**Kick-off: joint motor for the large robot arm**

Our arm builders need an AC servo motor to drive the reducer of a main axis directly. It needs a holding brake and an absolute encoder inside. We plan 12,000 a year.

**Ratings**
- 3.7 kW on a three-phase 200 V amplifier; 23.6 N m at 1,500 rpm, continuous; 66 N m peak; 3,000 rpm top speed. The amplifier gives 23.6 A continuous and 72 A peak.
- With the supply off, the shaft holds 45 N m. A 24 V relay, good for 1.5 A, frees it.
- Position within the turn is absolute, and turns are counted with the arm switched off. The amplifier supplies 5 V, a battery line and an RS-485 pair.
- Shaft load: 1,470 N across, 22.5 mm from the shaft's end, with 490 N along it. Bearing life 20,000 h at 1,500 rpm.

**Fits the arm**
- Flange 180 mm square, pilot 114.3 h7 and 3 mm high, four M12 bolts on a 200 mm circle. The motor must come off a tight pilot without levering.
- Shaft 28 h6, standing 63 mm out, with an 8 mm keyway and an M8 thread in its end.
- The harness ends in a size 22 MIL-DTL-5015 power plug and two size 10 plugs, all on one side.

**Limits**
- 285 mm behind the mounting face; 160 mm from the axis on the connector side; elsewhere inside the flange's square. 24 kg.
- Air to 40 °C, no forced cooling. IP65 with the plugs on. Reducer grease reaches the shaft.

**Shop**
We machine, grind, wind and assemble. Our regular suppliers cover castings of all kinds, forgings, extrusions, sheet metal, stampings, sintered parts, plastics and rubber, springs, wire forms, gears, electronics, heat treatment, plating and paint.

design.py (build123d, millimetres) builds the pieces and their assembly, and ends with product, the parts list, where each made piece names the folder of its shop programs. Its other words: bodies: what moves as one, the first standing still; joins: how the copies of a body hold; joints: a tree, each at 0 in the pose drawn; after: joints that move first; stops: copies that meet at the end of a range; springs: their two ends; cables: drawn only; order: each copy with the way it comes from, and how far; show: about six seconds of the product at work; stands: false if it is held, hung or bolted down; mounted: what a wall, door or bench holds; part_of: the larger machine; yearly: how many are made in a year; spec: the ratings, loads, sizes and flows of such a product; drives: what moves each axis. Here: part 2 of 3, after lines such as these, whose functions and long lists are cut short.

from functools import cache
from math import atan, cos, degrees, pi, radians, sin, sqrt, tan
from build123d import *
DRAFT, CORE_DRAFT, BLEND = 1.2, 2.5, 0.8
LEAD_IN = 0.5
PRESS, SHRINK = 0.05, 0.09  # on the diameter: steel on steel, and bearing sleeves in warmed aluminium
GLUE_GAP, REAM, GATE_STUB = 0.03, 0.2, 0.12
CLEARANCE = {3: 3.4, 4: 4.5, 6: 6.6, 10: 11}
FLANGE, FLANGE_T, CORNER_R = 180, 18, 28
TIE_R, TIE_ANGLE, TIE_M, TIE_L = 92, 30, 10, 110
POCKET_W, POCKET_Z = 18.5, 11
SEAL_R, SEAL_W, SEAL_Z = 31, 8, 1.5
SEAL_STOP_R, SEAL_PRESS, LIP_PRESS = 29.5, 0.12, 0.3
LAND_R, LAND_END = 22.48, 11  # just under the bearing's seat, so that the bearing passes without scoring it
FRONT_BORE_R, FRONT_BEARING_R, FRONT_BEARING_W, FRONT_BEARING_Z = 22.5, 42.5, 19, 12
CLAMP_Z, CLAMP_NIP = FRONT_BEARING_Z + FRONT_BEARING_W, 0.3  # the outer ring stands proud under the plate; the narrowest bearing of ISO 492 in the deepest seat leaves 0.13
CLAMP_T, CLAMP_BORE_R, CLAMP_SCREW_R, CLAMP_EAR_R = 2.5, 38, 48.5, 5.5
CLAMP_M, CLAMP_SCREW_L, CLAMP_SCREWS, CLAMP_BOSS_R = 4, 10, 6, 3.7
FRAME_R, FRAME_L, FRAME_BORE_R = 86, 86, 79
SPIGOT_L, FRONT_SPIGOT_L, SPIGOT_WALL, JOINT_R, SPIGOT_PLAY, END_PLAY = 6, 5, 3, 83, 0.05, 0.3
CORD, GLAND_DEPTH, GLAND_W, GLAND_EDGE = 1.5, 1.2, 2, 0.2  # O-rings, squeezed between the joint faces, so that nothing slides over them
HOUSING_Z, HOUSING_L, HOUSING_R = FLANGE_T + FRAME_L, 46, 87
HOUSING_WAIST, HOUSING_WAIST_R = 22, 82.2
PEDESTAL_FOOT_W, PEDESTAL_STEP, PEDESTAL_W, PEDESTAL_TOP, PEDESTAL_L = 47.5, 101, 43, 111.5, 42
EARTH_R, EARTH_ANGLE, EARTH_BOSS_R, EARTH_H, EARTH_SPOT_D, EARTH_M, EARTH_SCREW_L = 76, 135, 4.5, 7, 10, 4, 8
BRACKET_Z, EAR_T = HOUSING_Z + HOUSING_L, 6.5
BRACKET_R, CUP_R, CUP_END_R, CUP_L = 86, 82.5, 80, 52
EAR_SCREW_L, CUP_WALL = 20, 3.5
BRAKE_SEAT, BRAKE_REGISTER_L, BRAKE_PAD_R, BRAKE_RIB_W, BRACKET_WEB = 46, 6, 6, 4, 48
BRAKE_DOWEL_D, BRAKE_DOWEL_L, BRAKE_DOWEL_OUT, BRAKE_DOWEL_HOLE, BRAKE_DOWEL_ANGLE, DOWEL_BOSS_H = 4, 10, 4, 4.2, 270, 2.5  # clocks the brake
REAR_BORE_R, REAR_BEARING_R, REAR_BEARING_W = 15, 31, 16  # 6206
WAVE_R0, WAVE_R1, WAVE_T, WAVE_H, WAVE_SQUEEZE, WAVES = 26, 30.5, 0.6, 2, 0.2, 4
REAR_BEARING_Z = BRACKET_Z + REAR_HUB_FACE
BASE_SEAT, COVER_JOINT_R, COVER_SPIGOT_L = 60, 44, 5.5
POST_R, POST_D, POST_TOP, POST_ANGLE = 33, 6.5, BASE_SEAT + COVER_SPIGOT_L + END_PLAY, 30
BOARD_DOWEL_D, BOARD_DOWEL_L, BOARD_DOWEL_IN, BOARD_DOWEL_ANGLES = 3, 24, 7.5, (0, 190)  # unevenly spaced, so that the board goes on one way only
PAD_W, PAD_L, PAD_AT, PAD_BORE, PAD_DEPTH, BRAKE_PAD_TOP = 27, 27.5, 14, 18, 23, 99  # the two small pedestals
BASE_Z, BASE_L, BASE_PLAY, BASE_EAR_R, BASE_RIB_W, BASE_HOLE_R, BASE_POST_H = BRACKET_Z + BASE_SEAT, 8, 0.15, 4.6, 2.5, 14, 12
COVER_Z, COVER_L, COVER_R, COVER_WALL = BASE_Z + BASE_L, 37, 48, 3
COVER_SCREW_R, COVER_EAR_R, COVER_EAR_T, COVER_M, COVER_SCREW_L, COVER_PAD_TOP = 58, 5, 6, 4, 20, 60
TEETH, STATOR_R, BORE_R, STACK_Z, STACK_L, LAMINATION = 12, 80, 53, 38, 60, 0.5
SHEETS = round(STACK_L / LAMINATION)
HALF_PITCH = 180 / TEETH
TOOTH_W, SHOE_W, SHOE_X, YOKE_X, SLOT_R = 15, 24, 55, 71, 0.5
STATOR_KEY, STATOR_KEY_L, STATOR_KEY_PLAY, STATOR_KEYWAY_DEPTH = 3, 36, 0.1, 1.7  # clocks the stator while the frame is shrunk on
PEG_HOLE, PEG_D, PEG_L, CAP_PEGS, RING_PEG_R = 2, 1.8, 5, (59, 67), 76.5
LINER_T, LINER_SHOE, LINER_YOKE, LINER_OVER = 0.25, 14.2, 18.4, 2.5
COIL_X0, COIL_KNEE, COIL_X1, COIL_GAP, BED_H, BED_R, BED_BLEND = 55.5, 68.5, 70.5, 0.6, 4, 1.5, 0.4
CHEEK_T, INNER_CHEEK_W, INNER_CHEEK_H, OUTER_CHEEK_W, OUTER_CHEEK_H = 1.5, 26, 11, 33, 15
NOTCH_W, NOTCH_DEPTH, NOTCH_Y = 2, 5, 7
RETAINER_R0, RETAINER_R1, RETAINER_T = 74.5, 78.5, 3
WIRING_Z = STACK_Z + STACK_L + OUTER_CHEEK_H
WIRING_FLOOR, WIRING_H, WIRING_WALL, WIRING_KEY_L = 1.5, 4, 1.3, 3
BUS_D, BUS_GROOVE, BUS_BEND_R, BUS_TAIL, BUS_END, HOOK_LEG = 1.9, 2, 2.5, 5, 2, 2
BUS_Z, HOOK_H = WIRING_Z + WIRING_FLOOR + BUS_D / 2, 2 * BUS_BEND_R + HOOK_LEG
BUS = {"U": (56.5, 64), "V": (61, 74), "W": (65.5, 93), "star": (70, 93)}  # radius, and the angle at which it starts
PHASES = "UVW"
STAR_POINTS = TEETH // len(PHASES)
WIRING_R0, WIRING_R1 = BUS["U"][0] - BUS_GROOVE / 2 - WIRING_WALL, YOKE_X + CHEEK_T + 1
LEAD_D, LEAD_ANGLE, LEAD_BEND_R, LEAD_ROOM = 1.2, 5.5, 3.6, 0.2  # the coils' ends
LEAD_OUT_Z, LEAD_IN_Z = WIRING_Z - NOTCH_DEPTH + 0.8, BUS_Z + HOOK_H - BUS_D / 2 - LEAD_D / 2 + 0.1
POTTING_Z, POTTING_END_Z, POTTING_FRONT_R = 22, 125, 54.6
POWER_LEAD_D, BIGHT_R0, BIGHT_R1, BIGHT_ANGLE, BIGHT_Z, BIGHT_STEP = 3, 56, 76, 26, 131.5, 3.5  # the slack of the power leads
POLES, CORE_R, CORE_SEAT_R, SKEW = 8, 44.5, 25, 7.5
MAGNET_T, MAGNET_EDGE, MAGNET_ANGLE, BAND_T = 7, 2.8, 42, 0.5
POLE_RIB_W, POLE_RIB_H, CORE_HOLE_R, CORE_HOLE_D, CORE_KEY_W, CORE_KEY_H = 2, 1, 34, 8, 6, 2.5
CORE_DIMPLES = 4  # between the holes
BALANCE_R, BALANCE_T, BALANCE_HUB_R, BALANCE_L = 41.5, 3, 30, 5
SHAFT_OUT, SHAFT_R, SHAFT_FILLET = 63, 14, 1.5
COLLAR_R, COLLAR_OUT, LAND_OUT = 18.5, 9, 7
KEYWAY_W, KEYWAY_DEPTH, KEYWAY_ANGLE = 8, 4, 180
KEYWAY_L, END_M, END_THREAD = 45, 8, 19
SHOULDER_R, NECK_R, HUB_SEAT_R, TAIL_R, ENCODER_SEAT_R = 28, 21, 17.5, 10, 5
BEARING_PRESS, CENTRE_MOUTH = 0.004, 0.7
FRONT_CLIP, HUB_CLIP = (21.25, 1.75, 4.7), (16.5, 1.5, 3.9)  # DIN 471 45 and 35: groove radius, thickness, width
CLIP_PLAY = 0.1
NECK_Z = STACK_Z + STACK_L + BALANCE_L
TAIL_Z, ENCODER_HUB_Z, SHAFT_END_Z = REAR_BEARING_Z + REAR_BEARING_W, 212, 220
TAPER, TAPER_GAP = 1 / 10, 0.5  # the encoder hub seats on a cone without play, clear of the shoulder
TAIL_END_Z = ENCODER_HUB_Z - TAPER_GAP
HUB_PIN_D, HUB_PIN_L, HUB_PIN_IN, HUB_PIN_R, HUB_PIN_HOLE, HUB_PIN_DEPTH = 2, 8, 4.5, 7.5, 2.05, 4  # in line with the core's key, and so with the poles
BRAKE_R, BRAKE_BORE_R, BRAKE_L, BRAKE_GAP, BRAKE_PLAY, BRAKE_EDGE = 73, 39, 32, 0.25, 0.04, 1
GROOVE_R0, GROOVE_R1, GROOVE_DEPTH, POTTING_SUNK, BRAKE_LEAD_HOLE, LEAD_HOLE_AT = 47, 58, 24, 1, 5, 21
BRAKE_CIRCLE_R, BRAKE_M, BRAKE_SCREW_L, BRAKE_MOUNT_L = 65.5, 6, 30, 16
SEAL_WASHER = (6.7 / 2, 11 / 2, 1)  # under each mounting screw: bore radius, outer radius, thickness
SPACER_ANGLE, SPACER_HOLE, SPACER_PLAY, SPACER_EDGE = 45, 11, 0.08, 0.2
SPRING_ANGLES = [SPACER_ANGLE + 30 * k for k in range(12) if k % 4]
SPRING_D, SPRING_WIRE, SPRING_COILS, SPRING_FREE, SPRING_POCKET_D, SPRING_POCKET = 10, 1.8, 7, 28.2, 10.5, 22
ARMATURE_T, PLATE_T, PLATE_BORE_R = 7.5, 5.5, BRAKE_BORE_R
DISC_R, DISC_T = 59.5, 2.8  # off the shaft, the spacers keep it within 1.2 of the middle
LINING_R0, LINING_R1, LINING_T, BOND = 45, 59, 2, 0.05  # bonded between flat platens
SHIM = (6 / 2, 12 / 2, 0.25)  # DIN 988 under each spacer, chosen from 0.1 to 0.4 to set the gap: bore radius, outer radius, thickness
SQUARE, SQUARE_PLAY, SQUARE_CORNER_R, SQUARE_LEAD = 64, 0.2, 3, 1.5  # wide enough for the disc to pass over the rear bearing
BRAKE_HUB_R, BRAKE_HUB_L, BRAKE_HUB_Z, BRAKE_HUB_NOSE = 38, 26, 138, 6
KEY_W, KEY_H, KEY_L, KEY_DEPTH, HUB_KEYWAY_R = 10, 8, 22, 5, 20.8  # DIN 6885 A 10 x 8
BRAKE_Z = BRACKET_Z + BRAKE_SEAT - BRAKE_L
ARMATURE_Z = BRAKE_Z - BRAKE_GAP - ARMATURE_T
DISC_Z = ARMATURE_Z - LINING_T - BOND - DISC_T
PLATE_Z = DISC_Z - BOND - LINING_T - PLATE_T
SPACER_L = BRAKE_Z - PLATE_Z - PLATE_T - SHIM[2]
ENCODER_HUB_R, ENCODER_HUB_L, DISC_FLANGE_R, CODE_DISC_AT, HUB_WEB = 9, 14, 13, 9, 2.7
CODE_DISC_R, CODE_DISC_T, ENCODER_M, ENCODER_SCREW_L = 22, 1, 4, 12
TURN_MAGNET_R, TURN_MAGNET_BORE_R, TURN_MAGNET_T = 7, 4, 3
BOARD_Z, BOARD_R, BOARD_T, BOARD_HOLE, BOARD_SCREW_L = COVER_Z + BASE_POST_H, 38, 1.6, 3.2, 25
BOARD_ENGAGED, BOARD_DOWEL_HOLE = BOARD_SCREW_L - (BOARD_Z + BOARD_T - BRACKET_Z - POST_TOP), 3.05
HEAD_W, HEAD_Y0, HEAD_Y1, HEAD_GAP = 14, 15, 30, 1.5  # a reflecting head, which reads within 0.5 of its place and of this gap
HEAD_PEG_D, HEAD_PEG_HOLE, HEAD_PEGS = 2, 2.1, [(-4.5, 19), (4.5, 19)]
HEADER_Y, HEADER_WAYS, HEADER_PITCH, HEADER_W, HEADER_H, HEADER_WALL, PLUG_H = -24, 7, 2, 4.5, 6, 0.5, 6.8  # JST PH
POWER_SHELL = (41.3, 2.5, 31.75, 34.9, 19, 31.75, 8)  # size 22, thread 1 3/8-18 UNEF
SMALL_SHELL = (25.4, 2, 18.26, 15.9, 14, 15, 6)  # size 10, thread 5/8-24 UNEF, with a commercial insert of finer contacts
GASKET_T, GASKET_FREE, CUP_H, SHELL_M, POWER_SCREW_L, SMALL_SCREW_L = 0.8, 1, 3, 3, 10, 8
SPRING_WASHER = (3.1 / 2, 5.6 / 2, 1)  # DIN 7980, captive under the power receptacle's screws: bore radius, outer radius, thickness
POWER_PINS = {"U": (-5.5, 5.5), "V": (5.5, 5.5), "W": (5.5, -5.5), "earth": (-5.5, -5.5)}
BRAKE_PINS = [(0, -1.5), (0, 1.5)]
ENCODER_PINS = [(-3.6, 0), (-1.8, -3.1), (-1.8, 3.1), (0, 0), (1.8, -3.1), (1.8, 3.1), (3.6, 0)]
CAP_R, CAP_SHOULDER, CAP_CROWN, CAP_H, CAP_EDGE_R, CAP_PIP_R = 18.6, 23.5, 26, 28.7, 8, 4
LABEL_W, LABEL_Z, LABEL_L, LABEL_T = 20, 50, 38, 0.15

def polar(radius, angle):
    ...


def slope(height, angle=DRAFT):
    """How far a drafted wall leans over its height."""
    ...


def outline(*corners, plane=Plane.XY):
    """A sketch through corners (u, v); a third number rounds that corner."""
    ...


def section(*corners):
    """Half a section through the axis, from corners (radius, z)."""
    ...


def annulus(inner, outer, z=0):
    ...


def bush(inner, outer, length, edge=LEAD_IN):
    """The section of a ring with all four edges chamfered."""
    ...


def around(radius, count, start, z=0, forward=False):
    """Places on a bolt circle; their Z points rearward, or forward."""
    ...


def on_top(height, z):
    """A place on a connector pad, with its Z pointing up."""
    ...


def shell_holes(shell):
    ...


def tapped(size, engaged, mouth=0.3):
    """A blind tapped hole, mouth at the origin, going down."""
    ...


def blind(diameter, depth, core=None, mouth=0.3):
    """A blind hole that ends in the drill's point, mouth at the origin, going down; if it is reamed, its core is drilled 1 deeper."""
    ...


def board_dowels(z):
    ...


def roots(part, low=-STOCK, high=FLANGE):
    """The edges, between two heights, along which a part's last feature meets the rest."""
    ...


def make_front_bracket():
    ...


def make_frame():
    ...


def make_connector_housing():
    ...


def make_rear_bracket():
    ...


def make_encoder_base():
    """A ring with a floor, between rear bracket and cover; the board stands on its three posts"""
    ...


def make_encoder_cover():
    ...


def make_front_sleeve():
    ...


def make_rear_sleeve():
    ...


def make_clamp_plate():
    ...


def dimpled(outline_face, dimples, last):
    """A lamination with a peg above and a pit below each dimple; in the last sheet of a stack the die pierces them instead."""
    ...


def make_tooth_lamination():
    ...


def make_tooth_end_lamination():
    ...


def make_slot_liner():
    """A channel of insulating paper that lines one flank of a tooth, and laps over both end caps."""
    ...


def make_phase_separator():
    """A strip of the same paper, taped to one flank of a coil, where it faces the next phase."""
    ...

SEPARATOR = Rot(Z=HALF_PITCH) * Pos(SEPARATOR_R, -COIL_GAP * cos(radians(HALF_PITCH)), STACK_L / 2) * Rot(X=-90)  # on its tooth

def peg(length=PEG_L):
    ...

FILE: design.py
def make_end_cap():
    """A winding bed between two cheeks, pegged into the end of a tooth."""
    half = TOOTH_W / 2
    with BuildPart() as part:
        extrude(outline((-half, 0), (half, 0), (half, BED_H, BED_R), (-half, BED_H, BED_R), plane=Plane.YZ.offset(SHOE_X - CHEEK_T / 2)),
                amount=YOKE_X - SHOE_X + CHEEK_T)
        for x, width, height in ((SHOE_X - CHEEK_T / 2, INNER_CHEEK_W, INNER_CHEEK_H), (YOKE_X + CHEEK_T / 2, OUTER_CHEEK_W, OUTER_CHEEK_H)):
            with BuildSketch():
                with Locations((x, 0)):
                    Rectangle(CHEEK_T, width)
            extrude(amount=height, taper=0.6)
            fillet(roots(part, 0), BED_BLEND)
        for y in (-NOTCH_Y, NOTCH_Y):
            notch = outline((y - NOTCH_W / 2 - 0.15, OUTER_CHEEK_H), (y - NOTCH_W / 2, OUTER_CHEEK_H - NOTCH_DEPTH, 0.8), (y + NOTCH_W / 2, OUTER_CHEEK_H - NOTCH_DEPTH, 0.8),
                            (y + NOTCH_W / 2 + 0.15, OUTER_CHEEK_H), plane=Plane.YZ.offset(YOKE_X - 1))
            extrude(notch, amount=CHEEK_T + 2, mode=Mode.SUBTRACT)
        with Locations(*[(x, 0) for x in CAP_PEGS]):
            add(peg())
    return part.part


def coil_build(x):
    """How thick the winding lies on the tooth at x; past its knee it steps back, to keep 2.5 of creepage from the yoke."""
    return min(x, COIL_KNEE) * tan(radians(HALF_PITCH)) - COIL_GAP - TOOTH_W / 2 - LINER_T - max(0, x - COIL_KNEE)


def coil_outside(*stations):
    with BuildPart() as part:
        for x in stations:
            build = coil_build(min(max(x, COIL_X0), COIL_X1))
            with BuildSketch(Plane.YZ.offset(x)):
                RectangleRounded(TOOTH_W + 2 * (LINER_T + build), STACK_L + 2 * (BED_H + build), BED_R + build)
        loft(ruled=True)
    return part.part


def make_stator_coil():
    with BuildPart() as part:
        add(coil_outside(COIL_X0, COIL_KNEE, COIL_X1))
        with BuildSketch(Plane.YZ.offset(COIL_X0)):
            RectangleRounded(TOOTH_W + 2 * LINER_T, STACK_L + 2 * BED_H, BED_R)
        extrude(amount=COIL_X1 - COIL_X0, mode=Mode.SUBTRACT)
        chamfer([edge for end in part.faces().filter_by(Axis.X) for edge in end.inner_wires()[0].edges()], BED_BLEND)
    return part.part


def make_retaining_ring():
    with BuildPart() as part:
        revolve(section((RETAINER_R0, 0), (RETAINER_R1, 0), (RETAINER_R1 - 0.1, RETAINER_T), (RETAINER_R0 + 0.1, RETAINER_T)), Axis.Z)
        with PolarLocations(RING_PEG_R, TEETH, HALF_PITCH):
            add(peg())
    return part.part


def coil_leads():
    """For both ends of each coil: the bus ring that it joins, and the angle of its hook."""
    for k in range(TEETH):
        angle = HALF_PITCH + 360 * k / TEETH
        yield PHASES[k % 3], angle + LEAD_ANGLE
        yield "star", angle - LEAD_ANGLE


def lead_corners(bus):
    """A coil's end leaves by its notch, passes outside the wiring ring and comes in over it, through its hook: radius, z and way."""
    cheek, far = YOKE_X + CHEEK_T + 0.5, YOKE_X + CHEEK_T + 0.5 + LEAD_BEND_R
    return [(COIL_X1, LEAD_OUT_Z, (1, 0)), (cheek, LEAD_OUT_Z, (1, 0)), (far, LEAD_OUT_Z + LEAD_BEND_R, (0, 1)), (far, LEAD_IN_Z - LEAD_BEND_R, (0, 1)),
            (cheek, LEAD_IN_Z, (-1, 0)), (BUS[bus][0] - BUS_D / 3, LEAD_IN_Z, (-1, 0))]


def make_wiring_ring():
    """Four grooves for the bus rings; it drops on inside the coils' standing ends."""
    half, lean = BUS_GROOVE / 2, 0.1
    with BuildPart() as part:
        revolve(section((WIRING_R0, 0), (WIRING_R1, 0), (WIRING_R1 - lean, WIRING_H), (WIRING_R0 + lean, WIRING_H)), Axis.Z)
        for r, _ in BUS.values():
            revolve(section((r - half - lean, WIRING_H), (r - half, WIRING_FLOOR, 0.6), (r + half, WIRING_FLOOR, 0.6), (r + half + lean, WIRING_H)), Axis.Z, mode=Mode.SUBTRACT)
        with Locations(*[place * Pos(0, NOTCH_Y) for place in around(YOKE_X + CHEEK_T / 2, 3, HALF_PITCH)]):
            add(peg(WIRING_KEY_L))
    return part.part


def bus_tail(name):
    """Where a phase ring's terminal tail rises."""
    radius, start = BUS[name]
    return Vector(radius, -BUS_BEND_R, BUS_BEND_R).rotate(Axis.Z, start)


def bus_path(name):
    """The wire's edges in order: from its tail, if it has one, round the groove, and up in a hook at each coil end.

    The welding tongs squeeze a hook shut on its coil end 4 above the plastic; it is drawn open"""
    radius, at = BUS[name]
    half, up, edges = 2 * degrees(atan(BUS_BEND_R / radius)), Vector(0, 0, 1), []
    with BuildLine():
        if name in PHASES:
            edges += [Line(bus_tail(name) + up * BUS_TAIL, bus_tail(name)), TangentArc(bus_tail(name), polar(radius, at), tangent=-up)]
        hooks = sorted(at + (angle - at) % 360 for bus, angle in coil_leads() if bus == name)
        for hook in hooks if name in PHASES else hooks[:len(PHASES)]:
            near, far = (Vector(radius, side * BUS_BEND_R, BUS_BEND_R).rotate(Axis.Z, hook - side * half) for side in (1, -1))
            ring = CenterArc((0, 0), radius, at, hook - half - at)
            edges += [ring, TangentArc(ring @ 1, near, tangent=ring % 1), Line(near, near + up * HOOK_LEG), TangentArc(near + up * HOOK_LEG, far + up * HOOK_LEG, tangent=up),
                      Line(far + up * HOOK_LEG, far), TangentArc(far, polar(radius, hook + half), tangent=-up)]
            at = hook + half
        edges.append(CenterArc((0, 0), radius, at, BUS_END))
    return [edge.edge() for edge in edges]


def bus_ring(name):
    path = bus_path(name)
    with BuildPart() as part:
        with BuildSketch(Plane(path[0] @ 0, z_dir=path[0] % 0)):
            Circle(BUS_D / 2)
        sweep(path=Wire(path))
    return part.part


def make_bus_ring_u():
    return bus_ring("U")


def make_bus_ring_v():
    return bus_ring("V")


def make_bus_ring_w():
    return bus_ring("W")


def make_star_ring():
    """One of its four sectors: each joins three neighbouring coils in a star point of their own, so that no current circles between the groups."""
    return bus_ring("star")


def wound_tooth():
    """The room that a coil takes with its paper and its end caps."""
    with BuildPart() as part:
        add(coil_outside(SHOE_X, COIL_X0, COIL_KNEE, COIL_X1, YOKE_X).moved(Pos(Z=STACK_L / 2)))
        for x0, x1, width, over in ((BORE_R - 2, SHOE_X, INNER_CHEEK_W, INNER_CHEEK_H), (YOKE_X, YOKE_X + CHEEK_T + GATE_STUB, OUTER_CHEEK_W, OUTER_CHEEK_H)):
            with Locations((x0, 0, -over), (x0, 0, STACK_L)):
                Box(x1 - x0, width, over, align=(Align.MIN, Align.CENTER, Align.MIN))
        with Locations((YOKE_X, 0, STACK_L / 2)):
            Box(LINER_T, 2 * LINER_YOKE, STACK_L + 2 * LINER_OVER, align=(Align.MAX, Align.CENTER, Align.CENTER))
        add(make_phase_separator().moved(SEPARATOR))
    return part.part


def lead_room(bus):
    """The room of one coil end and its hook, on +X."""
    corners = lead_corners(bus)
    with BuildPart() as part:
        with BuildLine(Plane.XZ) as path:
            for (*start, heading), (*end, next_heading) in zip(corners, corners[1:]):
                Line(tuple(start), tuple(end)) if heading == next_heading else TangentArc(tuple(start), tuple(end), tangent=heading)
        with BuildSketch(Plane.YZ.offset(COIL_X1)):
            with Locations((0, LEAD_OUT_Z)):
                Circle(LEAD_D / 2 + LEAD_ROOM)
        sweep(path=path.wire())
        with Locations((BUS[bus][0], 0, BUS_Z)):
            Box(BUS_D + 2 * LEAD_ROOM, 3 * BUS_BEND_R + BUS_D, HOOK_H + BUS_D / 2 + LEAD_ROOM, align=(Align.CENTER, Align.CENTER, Align.MIN))
    return part.part


def make_potting():
    """Cast under vacuum in the frame, round a mandrel: it fills the slots, carries the coils' heat to the frame, and shuts in rings and joints against the brake's dust.

    It is left out of the narrowest gaps"""
    rear, frame_end = STACK_Z + STACK_L, HOUSING_Z + SPIGOT_L
    flank = [(sqrt(BORE_R ** 2 - (SHOE_W / 2) ** 2), SHOE_W / 2), (SHOE_X, SHOE_W / 2), (YOKE_X, SHOE_W / 2)]
    half = [tuple(Vector(corner).rotate(Axis.Z, -HALF_PITCH))[:2] for corner in flank]
    slot = outline(*half, (YOKE_X / cos(radians(HALF_PITCH)), 0), *[(x, -y) for x, y in half[::-1]], plane=Plane.XY.offset(STACK_Z))
    with BuildPart() as part:
        revolve(section((POTTING_FRONT_R, POTTING_Z), (FRAME_BORE_R, POTTING_Z), (FRAME_BORE_R, STACK_Z), (POTTING_FRONT_R, STACK_Z)), Axis.Z)
        revolve(section((BORE_R, rear), (STATOR_R, rear), (STATOR_R, frame_end), (FRAME_BORE_R, POTTING_END_Z, 1), (BORE_R, POTTING_END_Z)), Axis.Z)
        with PolarLocations(0, TEETH):
            add(extrude(slot, amount=STACK_L, mode=Mode.PRIVATE))
        with PolarLocations(0, TEETH, HALF_PITCH):
            add(wound_tooth().moved(Pos(Z=STACK_Z)), mode=Mode.SUBTRACT)
        for inner, outer, z, height in ((RETAINER_R0, RETAINER_R1, STACK_Z - RETAINER_T, RETAINER_T), (RETAINER_R0, RETAINER_R1, rear, RETAINER_T), (WIRING_R0, WIRING_R1, WIRING_Z, WIRING_H)):
            extrude(annulus(inner, outer + GATE_STUB, z), amount=height, mode=Mode.SUBTRACT)
        for name in BUS:
            with Locations(*[Rot(Z=angle) for bus, angle in coil_leads() if bus == name]):
                add(lead_room(name), mode=Mode.SUBTRACT)
        with Locations(*[bus_tail(phase) + (0, 0, BUS_Z - BUS_BEND_R) for phase in PHASES]):
            Cylinder(POWER_LEAD_D / 2 + LEAD_ROOM + 0.3, POTTING_END_Z - BUS_Z, align=(Align.CENTER, Align.CENTER, Align.MIN), mode=Mode.SUBTRACT)
    return part.part


# ---------------------------------------------------------------- rotor

def keyway(width, floor_r, z0, z1):
    """A round-ended keyway on the +X side of the shaft."""
    with BuildPart() as slot:
        with BuildSketch(Plane.YZ.offset(floor_r)):
            with Locations((0, (z0 + z1) / 2)):
                SlotOverall(z1 - z0, width, rotation=90)
        extrude(amount=width)
    return slot.part


def cone(z):
    """The radius of the encoder's tapered seat."""
    return ENCODER_SEAT_R - (z - ENCODER_HUB_Z) * TAPER / 2


def shaft_steps():
    """The turned outline from the output end to the encoder end."""
    c, front, core = LEAD_IN, FRONT_BORE_R + BEARING_PRESS / 2, CORE_SEAT_R
    rear, hub = REAR_BORE_R + BEARING_PRESS / 2, HUB_SEAT_R - 0.01
    return [(SHAFT_R - c, -SHAFT_OUT), (SHAFT_R, c - SHAFT_OUT), (SHAFT_R, -COLLAR_OUT, SHAFT_FILLET), (COLLAR_R - c, -COLLAR_OUT), (COLLAR_R, c - COLLAR_OUT),
            (COLLAR_R, -LAND_OUT), (LAND_R - c, -LAND_OUT), (LAND_R, 2 * c - LAND_OUT), (LAND_R, LAND_END), (front, LAND_END),
            (front, CLAMP_Z), (SHOULDER_R, CLAMP_Z), (SHOULDER_R, STACK_Z - BALANCE_L),
            (core, STACK_Z - BALANCE_L), (core, NECK_Z - c), (core - c, NECK_Z), (NECK_R, NECK_Z, 1), (NECK_R, BRAKE_HUB_Z - c), (NECK_R - c, BRAKE_HUB_Z), (hub, BRAKE_HUB_Z),
            (hub, REAR_BEARING_Z - c), (hub - c, REAR_BEARING_Z), (rear, REAR_BEARING_Z), (rear, TAIL_Z - c), (rear - c, TAIL_Z), (TAIL_R, TAIL_Z, 1),
            (TAIL_R, TAIL_END_Z - c), (TAIL_R - c, TAIL_END_Z), (cone(TAIL_END_Z), TAIL_END_Z), (cone(SHAFT_END_Z - c), SHAFT_END_Z - c), (cone(SHAFT_END_Z) - c, SHAFT_END_Z)]


CLIP_GROOVES = [(FRONT_CLIP[0], FRONT_BEARING_Z - FRONT_CLIP[1] - CLIP_PLAY, FRONT_CLIP[1] + CLIP_PLAY),
                (HUB_CLIP[0], BRAKE_HUB_Z + BRAKE_HUB_L, HUB_CLIP[1] + CLIP_PLAY)]  # radius, start, width
KEYWAYS = [(KEYWAY_W, SHAFT_R - KEYWAY_DEPTH, -SHAFT_OUT - KEYWAY_W, KEYWAY_L - SHAFT_OUT),
           (CORE_KEY_W, CORE_SEAT_R - CORE_KEY_H - 0.3, STACK_Z - CORE_KEY_W / 2, NECK_Z + CORE_KEY_W),
           (KEY_W, HUB_SEAT_R - KEY_DEPTH, BRAKE_HUB_Z + (BRAKE_HUB_L - KEY_L) / 2, BRAKE_HUB_Z + (BRAKE_HUB_L + KEY_L) / 2)]  # width, floor, from, to
ENCODER_ENGAGED = ENCODER_SCREW_L - (ENCODER_HUB_Z + ENCODER_HUB_L - TURN_MAGNET_T - SHAFT_END_Z)


def make_shaft():
    with BuildPart() as part:
        revolve(section((0, -SHAFT_OUT), *shaft_steps(), (0, SHAFT_END_Z)), Axis.Z)
        for radius, z, width in CLIP_GROOVES:
            extrude(annulus(radius, SHOULDER_R, z), amount=width, mode=Mode.SUBTRACT)
        for sizes in KEYWAYS:
            add(keyway(*sizes), mode=Mode.SUBTRACT)
        with Locations(Pos(Z=-SHAFT_OUT) * Rot(X=180)):
            add(tapped(END_M, END_THREAD, CENTRE_MOUTH), mode=Mode.SUBTRACT)
        with Locations(Pos(Z=SHAFT_END_Z)):
            add(tapped(ENCODER_M, ENCODER_ENGAGED, CENTRE_MOUTH), mode=Mode.SUBTRACT)
        with Locations((HUB_PIN_R, 0, TAIL_END_Z)):
            add(blind(HUB_PIN_D, HUB_PIN_IN, HUB_PIN_D - REAM / 2, 0.2), mode=Mode.SUBTRACT)
    return part.part


def core_outline():
    """The key lies half the skew off a pole, so that the second row's stack is the first turned over"""
    with BuildSketch() as core:
        Circle(CORE_R)
        with PolarLocations(CORE_R, POLES, SKEW / 2 + 180 / POLES):
            Rectangle(2 * POLE_RIB_H, POLE_RIB_W)
        with PolarLocations(CORE_HOLE_R, POLES, SKEW / 2):
            Circle(CORE_HOLE_D / 2, mode=Mode.SUBTRACT)
        Circle(CORE_SEAT_R + 0.02, mode=Mode.SUBTRACT)
        with Locations((CORE_SEAT_R, 0)):
            Rectangle(2 * CORE_KEY_H, CORE_KEY_W - 0.04)
    return core.sketch


def core_dimples():
    return [polar(CORE_HOLE_R, SKEW / 2 + 180 / POLES + 360 * k / CORE_DIMPLES) for k in range(CORE_DIMPLES)]


def make_rotor_lamination():
    return dimpled(core_outline(), core_dimples(), last=False)


def make_rotor_end_lamination():
    return dimpled(core_outline(), core_dimples(), last=True)

def make_magnet():
    """Crowned: its outer arc is tighter than the core that it lies on"""
    half, edge = MAGNET_ANGLE / 2, CORE_R + MAGNET_EDGE
    with BuildPart() as part:
        with BuildSketch():
            with BuildLine():
                ThreePointArc(polar(CORE_R, -half), (CORE_R, 0), polar(CORE_R, half))
                ThreePointArc(polar(edge, -half), (CORE_R + MAGNET_T, 0), polar(edge, half))
                for side in (-half, half):
                    Line(polar(CORE_R, side), polar(edge, side))
            make_face()
        extrude(amount=STACK_L / 2, dir=(0, 0, 1))
    return part.part


def make_magnet_band():
    """Glass roving, wound on in resin that fills the valleys between the crowns"""
    with BuildPart() as part:
        extrude(annulus(CORE_R + MAGNET_EDGE, CORE_R + MAGNET_T + BAND_T), amount=STACK_L)
        with Locations(*magnet_places()):
            add(make_magnet(), mode=Mode.SUBTRACT)
    return part.part


def magnet_places():
    return around(0, POLES, SKEW / 2) + around(0, POLES, -SKEW / 2, STACK_L / 2)


def make_balance_ring():
    """Goes on warm and closes the core; the balancer drills its rim"""
    bore, c = CORE_SEAT_R - PRESS / 2, LEAD_IN
    with BuildPart() as part:
        revolve(section((bore + c, 0), (BALANCE_R - c, 0), (BALANCE_R, c), (BALANCE_R, BALANCE_T), (BALANCE_HUB_R, BALANCE_T), (BALANCE_HUB_R, BALANCE_L - c),
                        (BALANCE_HUB_R - c, BALANCE_L), (bore + c, BALANCE_L), (bore, BALANCE_L - c), (bore, c)), Axis.Z)
    return part.part


# ---------------------------------------------------------------- brake

BRAKE_ENGAGED = BRAKE_SCREW_L - (BRAKE_Z - PLATE_Z)
MOUNT_ENGAGED = BRAKE_MOUNT_L - SEAL_WASHER[2] - CUP_L + BRAKE_SEAT


def make_brake_body():
    with BuildPart() as part:
        revolve(bush(BRAKE_BORE_R, BRAKE_R - BRAKE_PLAY, BRAKE_L, BRAKE_EDGE), Axis.Z)
        extrude(annulus(GROOVE_R0, GROOVE_R1), amount=GROOVE_DEPTH, mode=Mode.SUBTRACT)
        with Locations(*[polar(BRAKE_CIRCLE_R, angle) for angle in SPRING_ANGLES]):
            Cylinder(SPRING_POCKET_D / 2, SPRING_POCKET, align=(Align.CENTER, Align.CENTER, Align.MIN), mode=Mode.SUBTRACT)
        with Locations(*around(BRAKE_CIRCLE_R, 3, SPACER_ANGLE, forward=True)):
            add(tapped(BRAKE_M, BRAKE_ENGAGED), mode=Mode.SUBTRACT)
        with Locations(*around(BRAKE_CIRCLE_R, 4, TIE_ANGLE, BRAKE_L)):
            add(tapped(BRAKE_M, MOUNT_ENGAGED), mode=Mode.SUBTRACT)
        with Locations(*around(BRAKE_CIRCLE_R, 1, BRAKE_DOWEL_ANGLE, BRAKE_L)):
            add(blind(BRAKE_DOWEL_D, BRAKE_DOWEL_L - BRAKE_DOWEL_OUT, BRAKE_DOWEL_D - REAM), mode=Mode.SUBTRACT)
        with Locations(on_top(BRAKE_R, LEAD_HOLE_AT)):
            Cylinder(BRAKE_LEAD_HOLE / 2, BRAKE_R - GROOVE_R1 + 1, align=(Align.CENTER, Align.CENTER, Align.MAX), mode=Mode.SUBTRACT)
    return part.part


def make_brake_coil():
    with BuildPart() as part:
        extrude(annulus(GROOVE_R0 + 0.1, GROOVE_R1 - 0.1), amount=GROOVE_DEPTH - POTTING_SUNK)
    return part.part


def brake_ring(thickness, hole):
    with BuildPart() as part:
        extrude(annulus(PLATE_BORE_R, BRAKE_R), amount=thickness)
        with PolarLocations(BRAKE_CIRCLE_R, 3, SPACER_ANGLE):
            Hole(hole / 2)
    return part.part


def make_armature():
    return brake_ring(ARMATURE_T, SPACER_HOLE)


def make_brake_plate():
    return brake_ring(PLATE_T, CLEARANCE[BRAKE_M])


def make_brake_spacer():
    with BuildPart() as part:
        revolve(bush(CLEARANCE[BRAKE_M] / 2, (SPACER_HOLE - SPACER_PLAY) / 2, SPACER_L, SPACER_EDGE), Axis.Z)
    return part.part


def make_brake_spring():
    with BuildPart() as part:
        extrude(annulus(SPRING_D / 2 - SPRING_WIRE, SPRING_D / 2), amount=SPRING_POCKET + BRAKE_GAP)
    return part.part


def make_brake_disc():
    with BuildPart() as part:
        with BuildSketch():
            Circle(DISC_R)
            RectangleRounded(SQUARE + SQUARE_PLAY, SQUARE + SQUARE_PLAY, SQUARE_CORNER_R, rotation=45, mode=Mode.SUBTRACT)
        extrude(amount=DISC_T)
    return part.part


def make_brake_lining(thickness=LINING_T):
    lean = slope(thickness, CORE_DRAFT)
    with BuildPart() as part:
        revolve(section((LINING_R0, 0), (LINING_R1, 0), (LINING_R1 - lean, thickness), (LINING_R0 + lean, thickness)), Axis.Z)
    return part.part


def make_brake_hub():
    """A round nose toward the rotor, and a square on which the disc slides; its lead-in centres the released disc."""
    with BuildPart() as part:
        revolve(bush(HUB_SEAT_R, BRAKE_HUB_R, BRAKE_HUB_L, BRAKE_EDGE), Axis.Z)
        with BuildSketch(Plane.XY.offset(BRAKE_HUB_NOSE)):
            Circle(BRAKE_HUB_R + 1)
            Rectangle(SQUARE, SQUARE, rotation=45, mode=Mode.SUBTRACT)
        extrude(amount=BRAKE_HUB_L, mode=Mode.SUBTRACT)
        lead = [(SQUARE / 2, BRAKE_HUB_L - SQUARE_LEAD), (SQUARE / 2, BRAKE_HUB_L), (SQUARE / 2 - SQUARE_LEAD, BRAKE_HUB_L)]
        for angle in range(45, 360, 90):
            extrude(outline(*lead, plane=Plane.XZ.rotated((0, 0, angle))), amount=SQUARE / 2, both=True, mode=Mode.SUBTRACT)
        Box(HUB_KEYWAY_R, KEY_W, BRAKE_HUB_L, align=(Align.MIN, Align.CENTER, Align.MIN), mode=Mode.SUBTRACT)
    return part.part


# ---------------------------------------------------------------- encoder

def encoder_hub_outside():
    c, r = 0.3, ENCODER_HUB_R - 0.015
    return [(DISC_FLANGE_R - c, 0), (DISC_FLANGE_R, c), (DISC_FLANGE_R, CODE_DISC_AT), (r, CODE_DISC_AT), (r, ENCODER_HUB_L - c), (r - c, ENCODER_HUB_L)]


def encoder_hub_bore():
    """The tapered seat, from its floor to its mouth."""
    floor = ENCODER_HUB_L - TURN_MAGNET_T - HUB_WEB
    return [(cone(ENCODER_HUB_Z + floor), floor), (cone(ENCODER_HUB_Z + LEAD_IN), LEAD_IN), (cone(ENCODER_HUB_Z + LEAD_IN) + LEAD_IN, 0)]


def make_encoder_hub():
    """Turning on its cone under a microscope, it has the disc's track centred within 0.003, and its zero set to the pin's hole, before the glue is cured."""
    c, hole, pocket = 0.3, CLEARANCE[ENCODER_M] / 2, TURN_MAGNET_R + GLUE_GAP
    seat = ENCODER_HUB_L - TURN_MAGNET_T
    with BuildPart() as part:
        revolve(section(*encoder_hub_outside(), (pocket + c, ENCODER_HUB_L), (pocket, ENCODER_HUB_L - c), (pocket, seat), (hole, seat), (hole, seat - HUB_WEB),
                        *encoder_hub_bore()), Axis.Z)
        with Locations(*around(HUB_PIN_R, 1, 0, forward=True)):
            add(blind(HUB_PIN_HOLE, HUB_PIN_DEPTH), mode=Mode.SUBTRACT)
    return part.part


def flat_ring(inner, outer, thickness):
    with BuildPart() as part:
        extrude(annulus(inner, outer), amount=thickness)
    return part.part


def make_code_disc():
    return flat_ring(ENCODER_HUB_R + 0.02, CODE_DISC_R, CODE_DISC_T)


def make_turn_magnet():
    return flat_ring(TURN_MAGNET_BORE_R, TURN_MAGNET_R, TURN_MAGNET_T)


def make_encoder_board():
    with BuildPart() as part:
        Cylinder(BOARD_R, BOARD_T, align=(Align.CENTER, Align.CENTER, Align.MIN))
        with PolarLocations(POST_R, 3, POST_ANGLE):
            Hole(BOARD_HOLE / 2)
        with Locations(*board_dowels(0)):
            Hole(BOARD_DOWEL_HOLE / 2)
        with Locations(*HEAD_PEGS):
            Hole(HEAD_PEG_HOLE / 2)
    return part.part


def make_optical_head():
    height = BOARD_Z - (ENCODER_HUB_Z + CODE_DISC_AT + CODE_DISC_T) - HEAD_GAP
    with BuildPart() as part:
        with Locations((0, HEAD_Y0)):
            Box(HEAD_W, HEAD_Y1 - HEAD_Y0, height, align=(Align.CENTER, Align.MIN, Align.MAX))
        fillet(part.edges().filter_by(Axis.Z), 1.5)
        with Locations(*HEAD_PEGS):
            Cylinder(HEAD_PEG_D / 2, BOARD_T, align=(Align.CENTER, Align.CENTER, Align.MIN))
    return part.part


HEADER_L = (HEADER_WAYS + 1) * HEADER_PITCH


def make_encoder_header():
    with BuildPart() as part:
        Box(HEADER_L, HEADER_W, HEADER_H, align=(Align.CENTER, Align.CENTER, Align.MIN))
        with Locations((0, 0, HEADER_H - PLUG_H + 2)):
            add(plug_body(0), mode=Mode.SUBTRACT)
    return part.part


def make_encoder_plug():
    return plug_body(PRESS)


def plug_body(oversize):
    with BuildPart() as part:
        Box(HEADER_L - 2 * HEADER_WALL + oversize, HEADER_W - 2 * HEADER_WALL, PLUG_H, align=(Align.CENTER, Align.CENTER, Align.MIN))
        with Locations((0, HEADER_W / 2)):  # polarising key
            Box(2 * HEADER_PITCH, 2 * HEADER_WALL, PLUG_H, align=(Align.CENTER, Align.MAX, Align.MIN))
    return part.part


# ---------------------------------------------------------------- bought parts

def inner_ring(bore_r, outer_r, width):
    height = outer_r - bore_r
    with BuildPart() as part:
        revolve(bush(bore_r, bore_r + 0.3 * height, width), Axis.Z)
        with Locations((0, 0, width / 2)):
            Torus(bore_r + height / 2, 0.3 * height + 0.02, mode=Mode.SUBTRACT)
    return part.part


def outer_ring(bore_r, outer_r, width):
    """With both sunk seals, and the row of balls as a ring"""
    height = outer_r - bore_r
    with BuildPart() as part:
        revolve(bush(outer_r - 0.3 * height, outer_r, width), Axis.Z)
        for z in (0.6, width - 1.6):
            extrude(annulus(bore_r + 0.3 * height + 0.2, outer_r - 1, z), amount=1)
        with Locations((0, 0, width / 2)):
            Torus(bore_r + height / 2, 0.3 * height)
    return part.part


def make_oil_seal():
    """Its open side, with the lip and the garter spring, faces the reducer's grease."""
    case, lip, rim, edge = SEAL_R - 2.2, FRONT_BORE_R + 3.1, SEAL_R + SEAL_PRESS, LAND_R - LIP_PRESS
    with BuildPart() as part:
        revolve(section((case, 0), (SEAL_R - 0.4, 0), (rim, 0.6), (rim, SEAL_W - 0.6), (SEAL_R - 0.6, SEAL_W), (FRONT_BORE_R + 1.2, SEAL_W),
                        (LAND_R + 0.05, SEAL_W - 0.6), (FRONT_BORE_R + 1.2, SEAL_W - 2), (edge, 2.6), (edge, 2.2), (FRONT_BORE_R + 0.9, 0.8), (lip, 0.8, 0.4),
                        (lip - 0.6, 2.6), (lip - 0.6, SEAL_W - 2, 1), (case, SEAL_W - 2, 1)), Axis.Z)
        with Locations((0, 0, 2.6)):
            Torus(lip, 0.9)
    return part.part


def o_ring(bore_r):
    """Drawn free; its gland squeezes it by a fifth."""
    with BuildPart() as part:
        with BuildSketch(Plane.XZ):
            with Locations((bore_r + CORD / 2, 0)):
                Circle(CORD / 2)
        revolve(axis=Axis.Z)
    return part.part


def circlip(groove_r, thickness, width):
    with BuildPart() as part:
        with BuildSketch():
            with Locations((-width / 5, 0)):
                Circle(groove_r + 0.8 * width)
            with PolarLocations(groove_r + width * 0.65, 2, -9, 36):
                Circle(width * 0.62)
            with PolarLocations(groove_r + width * 0.72, 2, -9, 36):
                Circle(1.25, mode=Mode.SUBTRACT)
            Circle(groove_r, mode=Mode.SUBTRACT)
            Rectangle(2 * groove_r, 2, align=(Align.MIN, Align.CENTER), mode=Mode.SUBTRACT)
        extrude(amount=thickness)
    return part.part


def make_wave_washer():
    """Presses the rear bearing forward; drawn only a little higher than its gap"""
    rise, steps = WAVE_H + WAVE_SQUEEZE - WAVE_T, 8
    with BuildPart() as half_wave:
        for k in range(steps + 1):
            with BuildSketch(Plane.XZ.rotated((0, 0, 180 / WAVES * k / steps))):
                with Locations((WAVE_R0, rise * (1 - cos(radians(180 * k / steps))) / 2)):
                    Rectangle(WAVE_R1 - WAVE_R0, WAVE_T, align=(Align.MIN, Align.MIN))
        loft()
        mirror(about=Plane.XZ)
    with BuildPart() as part:
        with PolarLocations(0, WAVES):
            add(half_wave.part)
    return part.part


def parallel_key(width, height, length):
    with BuildPart() as part:
        with BuildSketch(Plane.YZ):
            SlotOverall(length, width, rotation=90)
        extrude(amount=height)
    return part.part


def receptacle(shell, pins, pin_d):
    """A box-mounting receptacle with a keyed barrel, pins and solder cups."""
    flange, t, _, barrel, height, body, length = shell
    with BuildPart() as part:
        with BuildSketch():
            RectangleRounded(flange, flange, 3)
            with Locations(*shell_holes(shell)):
                Circle(CLEARANCE[SHELL_M] / 2, mode=Mode.SUBTRACT)
        extrude(amount=t)
        revolve(section((0, -length), (body / 2, -length), (body / 2, t), (barrel / 2, t), (barrel / 2, t + height - 0.6), (barrel / 2 - 0.6, t + height),
                        (barrel / 2 - 2, t + height), (barrel / 2 - 2, t + 2), (0, t + 2)), Axis.Z)
        with Locations((0, barrel / 2 - 2, t)):
            Box(1.6, 2, height - 1, align=(Align.CENTER, Align.CENTER, Align.MIN))
        with Locations(*[(x, y, -length - CUP_H) for x, y in pins]):
            Cylinder(pin_d / 2, length + CUP_H + t + height - 4, align=(Align.CENTER, Align.CENTER, Align.MIN))
    return part.part


def gasket(shell):
    """Drawn free; its flange squeezes it by a fifth."""
    with BuildPart() as part:
        with BuildSketch(Plane.XY.offset((GASKET_T - GASKET_FREE) / 2)):
            RectangleRounded(shell[0], shell[0], 3)
            Circle(shell[5] / 2 + 0.2, mode=Mode.SUBTRACT)
            with Locations(*shell_holes(shell)):
                Circle(CLEARANCE[SHELL_M] / 2, mode=Mode.SUBTRACT)
        extrude(amount=GASKET_FREE)
    return part.part


def make_dust_cap():
    bore = POWER_SHELL[3] / 2 - 0.03
    with BuildPart() as part:
        revolve(section((bore, 0), (CAP_R, 0), (CAP_R, CAP_SHOULDER, CAP_EDGE_R), (CAP_PIP_R, CAP_CROWN, 5), (1.2, CAP_H, 1.8), (0, CAP_H), (0, CAP_CROWN - 1.2),
                        (bore, CAP_SHOULDER - 1.2, 3)), Axis.Z)
    return part.part


def make_label():
    with BuildPart() as part:
        extrude(annulus(FRAME_R, FRAME_R + LABEL_T), amount=LABEL_L)
        Box(LABEL_W, FLANGE, LABEL_L, align=(Align.CENTER, Align.MIN, Align.MIN), mode=Mode.INTERSECT)
    return part.part


TERMINAL_T, TERMINAL_R, TERMINAL_L, TERMINAL_BARREL_R = 0.8, 4, 14, 2.2
LOCK_WASHER = (4.3 / 2, 8 / 2, 0.5)  # DIN 6798 A: bore radius, outer radius, thickness; without its teeth


def make_earth_terminal():
    with BuildPart() as part:
        with BuildSketch():
            Circle(TERMINAL_R)
            Rectangle(TERMINAL_L, TERMINAL_R, align=(Align.MIN, Align.CENTER))
            Circle(EARTH_M / 2 + 0.15, mode=Mode.SUBTRACT)
        extrude(amount=TERMINAL_T)
        with Locations((TERMINAL_L, 0, TERMINAL_BARREL_R + 0.1)):
            Cylinder(TERMINAL_BARREL_R, TERMINAL_L / 2, rotation=(0, 90, 0), align=(Align.CENTER, Align.CENTER, Align.MAX))
    return part.part


def make_spring_washer():
    """Split, and drawn pressed flat."""
    with BuildPart() as part:
        add(flat_ring(*SPRING_WASHER))
        Box(SPRING_WASHER[1], 0.3, SPRING_WASHER[2], align=(Align.MIN, Align.CENTER, Align.MIN), mode=Mode.SUBTRACT)
    return part.part


def dowel(diameter, length):
    r, c = diameter / 2, diameter / 10
    with BuildPart() as part:
        revolve(section((0, 0), (r - c, 0), (r, c), (r, length - c), (r - c, length), (0, length)), Axis.Z)
    return part.part


def shank(size, length):
    c = min(0.12 * size, 0.6)
    return [(0, -length), (size / 2 - c, -length), (size / 2, c - length), (size / 2, 0)]


def cap_screw(size, length):
    head, key = {4: (7, 3), 6: (10, 5), 10: (16, 8)}[size]
    with BuildPart() as part:
        revolve(section(*shank(size, length), (head / 2, 0), (head / 2, 0.9 * size), (head / 2 - 0.09 * size, size), (0, size)), Axis.Z)
        with BuildSketch(Plane.XY.offset(size)):
            RegularPolygon(key / 2, 6, major_radius=False)
        extrude(amount=-0.55 * size, mode=Mode.SUBTRACT)
        revolve(section((0, size), (0.6 * key, size), (0, size - 0.35 * key)), Axis.Z, mode=Mode.SUBTRACT)
    return part.part


def button_screw(size, length):
    head, height, key = {4: (7.6, 2.2, 2.5)}[size]
    with BuildPart() as part:
        revolve(section(*shank(size, length), (head / 2, 0), (head / 2, 0.15 * height), (0.45 * head, 0.4 * height), (0.2 * head, height), (0, height)), Axis.Z)
        with BuildSketch(Plane.XY.offset(height)):
            RegularPolygon(key / 2, 6, major_radius=False)
        extrude(amount=-0.6 * height, mode=Mode.SUBTRACT)
    return part.part


def pan_screw(size, length):
    head, height = {3: (5.6, 2.4), 4: (8, 3.1)}[size]
    with BuildPart() as part:
        revolve(section(*shank(size, length), (head / 2, 0), (head / 2, height, 0.55 * height), (0, height)), Axis.Z)
        with BuildSketch(Plane.XY.offset(height)):
            Rectangle(0.5 * head, 0.2 * size)
            Rectangle(0.2 * size, 0.5 * head)
        extrude(amount=-0.6 * height, mode=Mode.SUBTRACT)
    return part.part


# ---------------------------------------------------------------- assembly

MOTOR = Location(Plane((0, 0, FLANGE / 2), x_dir=(-1, 0, 0), z_dir=(0, 1, 0)))
ROTOR = MOTOR * Rot(Z=KEYWAY_ANGLE)
TURNED = Rot(X=180)
POWER_PAD = on_top(PEDESTAL_TOP, HOUSING_Z + PEDESTAL_L / 2)
BRAKE_PAD = on_top(BRAKE_PAD_TOP, BRACKET_Z + PAD_AT)
ENCODER_PAD = on_top(COVER_PAD_TOP, COVER_Z + PAD_AT)
EARTH = around(EARTH_R, 1, EARTH_ANGLE, HOUSING_Z + HOUSING_WAIST + EARTH_H)[0] * Rot(Z=100)
EARTH_LUG = EARTH * Pos(Z=LOCK_WASHER[2])
PLUG = Pos(0, HEADER_Y, BOARD_Z + BOARD_T + HEADER_H - PLUG_H + 2)
TOOTH_PLACES = around(0, TEETH, HALF_PITCH, STACK_Z)
CORE_ROWS, ROW_SHEETS = (Pos(Z=STACK_Z), Pos(Z=STACK_Z + STACK_L) * TURNED), SHEETS // 2

if __name__ == "__main__":
    tooth_lamination, rotor_lamination, magnet = make_tooth_lamination(), make_rotor_lamination(), make_magnet()
    tooth_end_lamination, rotor_end_lamination, phase_separator = make_tooth_end_lamination(), make_rotor_end_lamination(), make_phase_separator()
    slot_liner, end_cap, stator_coil, retaining_ring = make_slot_liner(), make_end_cap(), make_stator_coil(), make_retaining_ring()
    balance_ring, brake_lining, brake_spacer, brake_spring = make_balance_ring(), make_brake_lining(), make_brake_spacer(), make_brake_spring()
    tie_bolt, ear_screw, clamp_screw = cap_screw(TIE_M, TIE_L), cap_screw(TIE_M, EAR_SCREW_L), button_screw(CLAMP_M, CLAMP_SCREW_L)
    brake_screw, brake_mount_screw = cap_screw(BRAKE_M, BRAKE_SCREW_L), cap_screw(BRAKE_M, BRAKE_MOUNT_L)
    cover_screw, power_screw, small_screw = cap_screw(COVER_M, COVER_SCREW_L), pan_screw(SHELL_M, POWER_SCREW_L), pan_screw(SHELL_M, SMALL_SCREW_L)
    joint_o_ring, small_gasket, seal_washer = o_ring(JOINT_R), gasket(SMALL_SHELL), flat_ring(*SEAL_WASHER)
    cover_o_ring, shim, earth_washer, spring_washer = o_ring(COVER_JOINT_R), flat_ring(*SHIM), flat_ring(*LOCK_WASHER), make_spring_washer()
    board_screw, board_dowel, star_ring = pan_screw(SHELL_M, BOARD_SCREW_L), dowel(BOARD_DOWEL_D, BOARD_DOWEL_L), make_star_ring()
    front_bearing, rear_bearing = (FRONT_BORE_R, FRONT_BEARING_R, FRONT_BEARING_W), (REAR_BORE_R, REAR_BEARING_R, REAR_BEARING_W)
    both_ends = (TURNED, Pos(Z=STACK_L))
    assembly = Compound(children=[
        MOTOR * make_front_bracket(),  # Front bracket-1
        MOTOR * Pos(Z=FLANGE_T) * make_frame(),  # Frame-1
        MOTOR * Pos(Z=HOUSING_Z) * make_connector_housing(),  # Connector housing-1
        MOTOR * Pos(Z=BRACKET_Z) * make_rear_bracket(),  # Rear bracket-1
        MOTOR * Pos(Z=BASE_Z) * make_encoder_base(),  # Encoder base-1
        MOTOR * Pos(Z=COVER_Z) * make_encoder_cover(),  # Encoder cover-1
        *[MOTOR * place * tie_bolt for place in around(TIE_R, 4, TIE_ANGLE, POCKET_Z, forward=True)],  # Tie bolt
        *[MOTOR * place * ear_screw for place in around(TIE_R, 4, TIE_ANGLE, BRACKET_Z + EAR_T)],  # Bracket screw
        *[MOTOR * place * cover_screw for place in around(COVER_SCREW_R, 4, 45, COVER_Z + COVER_EAR_T)],  # Cover screw
        *[MOTOR * Pos(Z=z) * joint_o_ring for z in (FLANGE_T - GLAND_DEPTH / 2, HOUSING_Z + GLAND_DEPTH / 2, BRACKET_Z - GLAND_DEPTH / 2)],  # Housing O-ring
        *[MOTOR * Pos(Z=z + GLAND_DEPTH / 2) * cover_o_ring for z in (BASE_Z, COVER_Z)],  # Cover O-ring
        MOTOR * Pos(Z=LABEL_Z) * make_label(),  # Label-1

        MOTOR * Pos(Z=SEAL_Z) * make_oil_seal(),  # Oil seal-1
        MOTOR * Pos(Z=FRONT_BEARING_Z) * make_front_sleeve(),  # Front sleeve-1
        MOTOR * Pos(Z=FRONT_BEARING_Z) * outer_ring(*front_bearing),  # Front bearing outer ring-1
        ROTOR * Pos(Z=FRONT_BEARING_Z) * inner_ring(*front_bearing),  # Front bearing inner ring-1
        MOTOR * Pos(Z=CLAMP_Z) * make_clamp_plate(),  # Clamp plate-1
        *[MOTOR * place * clamp_screw for place in around(CLAMP_SCREW_R, CLAMP_SCREWS, 0, CLAMP_Z + CLAMP_T)],  # Clamp screw
        MOTOR * Pos(Z=REAR_BEARING_Z) * make_rear_sleeve(),  # Rear sleeve-1
        MOTOR * Pos(Z=REAR_BEARING_Z) * outer_ring(*rear_bearing),  # Rear bearing outer ring-1
        ROTOR * Pos(Z=REAR_BEARING_Z) * inner_ring(*rear_bearing),  # Rear bearing inner ring-1
        MOTOR * Pos(Z=TAIL_Z - WAVE_SQUEEZE / 2) * make_wave_washer(),  # Wave washer-1

        *[MOTOR * tooth * Pos(Z=k * LAMINATION) * tooth_lamination for tooth in TOOTH_PLACES for k in range(SHEETS - 1)],  # Tooth lamination
        *[MOTOR * tooth * Pos(Z=STACK_L - LAMINATION) * tooth_end_lamination for tooth in TOOTH_PLACES],  # Tooth end lamination
        *[MOTOR * tooth * side * slot_liner for tooth in TOOTH_PLACES for side in (Pos(), Pos(Z=STACK_L) * TURNED)],  # Slot liner
        *[MOTOR * tooth * end * end_cap for tooth in TOOTH_PLACES for end in both_ends],  # End cap
        *[MOTOR * tooth * Pos(Z=STACK_L / 2) * stator_coil for tooth in TOOTH_PLACES],  # Stator coil
        *[MOTOR * tooth * SEPARATOR * phase_separator for tooth in TOOTH_PLACES],  # Phase separator
        *[MOTOR * Pos(Z=STACK_Z) * end * retaining_ring for end in both_ends],  # Retaining ring
        MOTOR * TOOTH_PLACES[0] * Pos(STATOR_R - STATOR_KEY / 2, 0, STACK_L / 2) * parallel_key(STATOR_KEY, STATOR_KEY, STATOR_KEY_L),  # Stator key-1
        MOTOR * Pos(Z=WIRING_Z) * make_wiring_ring(),  # Wiring ring-1
        MOTOR * Pos(Z=BUS_Z) * make_bus_ring_u(),  # Bus ring U-1
        MOTOR * Pos(Z=BUS_Z) * make_bus_ring_v(),  # Bus ring V-1
        MOTOR * Pos(Z=BUS_Z) * make_bus_ring_w(),  # Bus ring W-1
        *[MOTOR * place * star_ring for place in around(0, STAR_POINTS, 0, BUS_Z)],  # Star ring
        MOTOR * make_potting(),  # Potting-1

        ROTOR * make_shaft(),  # Shaft-1
        ROTOR * Pos(Z=FRONT_BEARING_Z - FRONT_CLIP[1]) * circlip(*FRONT_CLIP),  # Bearing circlip-1
        *[ROTOR * Pos(Z=STACK_Z) * end * balance_ring for end in both_ends],  # Balance ring
        *[ROTOR * row * Pos(Z=k * LAMINATION) * rotor_lamination for row in CORE_ROWS for k in range(ROW_SHEETS - 1)],  # Rotor lamination
        *[ROTOR * row * Pos(Z=STACK_L / 2 - LAMINATION) * rotor_end_lamination for row in CORE_ROWS],  # Rotor end lamination
        *[ROTOR * Pos(Z=STACK_Z) * place * magnet for place in magnet_places()],  # Magnet
        ROTOR * Pos(Z=STACK_Z) * make_magnet_band(),  # Magnet band-1

        ROTOR * Pos(HUB_SEAT_R - KEY_DEPTH, 0, BRAKE_HUB_Z + BRAKE_HUB_L / 2) * parallel_key(KEY_W, KEY_H, KEY_L),  # Brake key-1
        ROTOR * Pos(Z=BRAKE_HUB_Z) * make_brake_hub(),  # Brake hub-1
        ROTOR * Pos(Z=BRAKE_HUB_Z + BRAKE_HUB_L) * Rot(Z=180) * circlip(*HUB_CLIP),  # Hub circlip-1
        ROTOR * Pos(Z=DISC_Z) * make_brake_disc(),  # Brake disc-1
        *[ROTOR * Pos(Z=DISC_Z) * side * brake_lining for side in (Pos(Z=-BOND) * TURNED, Pos(Z=DISC_T + BOND))],  # Brake lining
        MOTOR * Pos(Z=BRAKE_Z) * make_brake_body(),  # Brake body-1
        MOTOR * Pos(Z=BRAKE_Z + POTTING_SUNK) * make_brake_coil(),  # Brake coil-1
        MOTOR * Pos(Z=ARMATURE_Z) * make_armature(),  # Armature-1
        MOTOR * Pos(Z=PLATE_Z) * make_brake_plate(),  # Brake plate-1
        *[MOTOR * Pos(*polar(BRAKE_CIRCLE_R, angle), BRAKE_Z - BRAKE_GAP) * brake_spring for angle in SPRING_ANGLES],  # Brake spring
        *[MOTOR * place * brake_spacer for place in around(BRAKE_CIRCLE_R, 3, SPACER_ANGLE, BRAKE_Z - SPACER_L)],  # Brake spacer
        *[MOTOR * place * shim for place in around(BRAKE_CIRCLE_R, 3, SPACER_ANGLE, PLATE_Z + PLATE_T)],  # Brake shim
        MOTOR * Pos(*polar(BRAKE_CIRCLE_R, BRAKE_DOWEL_ANGLE), BRAKE_Z + BRAKE_L + BRAKE_DOWEL_OUT - BRAKE_DOWEL_L) * dowel(BRAKE_DOWEL_D, BRAKE_DOWEL_L),  # Brake dowel-1
        *[MOTOR * place * brake_screw for place in around(BRAKE_CIRCLE_R, 3, SPACER_ANGLE, PLATE_Z, forward=True)],  # Brake screw
        *[MOTOR * place * seal_washer for place in around(BRAKE_CIRCLE_R, 4, TIE_ANGLE, BRACKET_Z + CUP_L)],  # Sealing washer
        *[MOTOR * place * brake_mount_screw for place in around(BRAKE_CIRCLE_R, 4, TIE_ANGLE, BRACKET_Z + CUP_L + SEAL_WASHER[2])],  # Brake mounting screw

        ROTOR * Pos(HUB_PIN_R, 0, TAIL_END_Z - HUB_PIN_IN) * dowel(HUB_PIN_D, HUB_PIN_L),  # Encoder pin-1
        ROTOR * Pos(Z=ENCODER_HUB_Z) * make_encoder_hub(),  # Encoder hub-1
        ROTOR * Pos(Z=ENCODER_HUB_Z + CODE_DISC_AT) * make_code_disc(),  # Code disc-1
        ROTOR * Pos(Z=ENCODER_HUB_Z + ENCODER_HUB_L - TURN_MAGNET_T) * make_turn_magnet(),  # Turn magnet-1
        ROTOR * Pos(Z=ENCODER_HUB_Z + ENCODER_HUB_L - TURN_MAGNET_T) * cap_screw(ENCODER_M, ENCODER_SCREW_L),  # Encoder screw-1
        MOTOR * Pos(Z=BOARD_Z) * make_encoder_board(),  # Encoder board-1
        MOTOR * Pos(Z=BOARD_Z) * make_optical_head(),  # Optical head-1
        MOTOR * Pos(0, HEADER_Y, BOARD_Z + BOARD_T) * make_encoder_header(),  # Encoder header-1
        MOTOR * PLUG * make_encoder_plug(),  # Encoder plug-1
        *[MOTOR * place * board_dowel for place in board_dowels(BRACKET_Z + POST_TOP - BOARD_DOWEL_IN)],  # Board dowel
        *[MOTOR * place * board_screw for place in around(POST_R, 3, POST_ANGLE, BOARD_Z + BOARD_T)],  # Board screw

        *[MOTOR * place * earth_washer for place in (EARTH, EARTH_LUG * Pos(Z=TERMINAL_T))],  # Earth washer
        MOTOR * EARTH_LUG * make_earth_terminal(),  # Earth terminal-1
        MOTOR * EARTH_LUG * Pos(Z=TERMINAL_T + LOCK_WASHER[2]) * pan_screw(EARTH_M, EARTH_SCREW_L),  # Earth screw-1
        MOTOR * POWER_PAD * gasket(POWER_SHELL),  # Power gasket-1
        MOTOR * POWER_PAD * Pos(Z=GASKET_T) * receptacle(POWER_SHELL, POWER_PINS.values(), 3.6),  # Power receptacle-1
        *[MOTOR * POWER_PAD * hole * Pos(Z=GASKET_T + POWER_SHELL[1]) * spring_washer for hole in shell_holes(POWER_SHELL)],  # Spring washer

        *[MOTOR * POWER_PAD * hole * Pos(Z=GASKET_T + POWER_SHELL[1] + SPRING_WASHER[2]) * power_screw for hole in shell_holes(POWER_SHELL)],  # Power receptacle screw
        MOTOR * POWER_PAD * Pos(Z=GASKET_T + POWER_SHELL[1]) * make_dust_cap(),  # Dust cap-1
        *[MOTOR * pad * small_gasket for pad in (BRAKE_PAD, ENCODER_PAD)],  # Small gasket
        MOTOR * BRAKE_PAD * Pos(Z=GASKET_T) * receptacle(SMALL_SHELL, BRAKE_PINS, 1.6),  # Brake receptacle-1
        MOTOR * ENCODER_PAD * Pos(Z=GASKET_T) * receptacle(SMALL_SHELL, ENCODER_PINS, 1),  # Encoder receptacle-1
        *[MOTOR * pad * hole * Pos(Z=GASKET_T + SMALL_SHELL[1]) * small_screw for pad in (BRAKE_PAD, ENCODER_PAD) for hole in shell_holes(SMALL_SHELL)],  # Small receptacle screw
    ])


# ---------------------------------------------------------------- product

def place(x, y, z, frame=Pos()):
    """A point of the motor, or of a place on it, in the product's frame."""
    return [round(v, 3) for v in (MOTOR * frame * Pos(x, y, z)).position]


def way(x, y, z, frame=Pos()):
    return [round(a - b, 3) for a, b in zip(place(x, y, z, frame), place(0, 0, 0, frame))]


def copies(name, count, first=1):
    return [f"{name}-{k}" for k in range(first, first + count)]
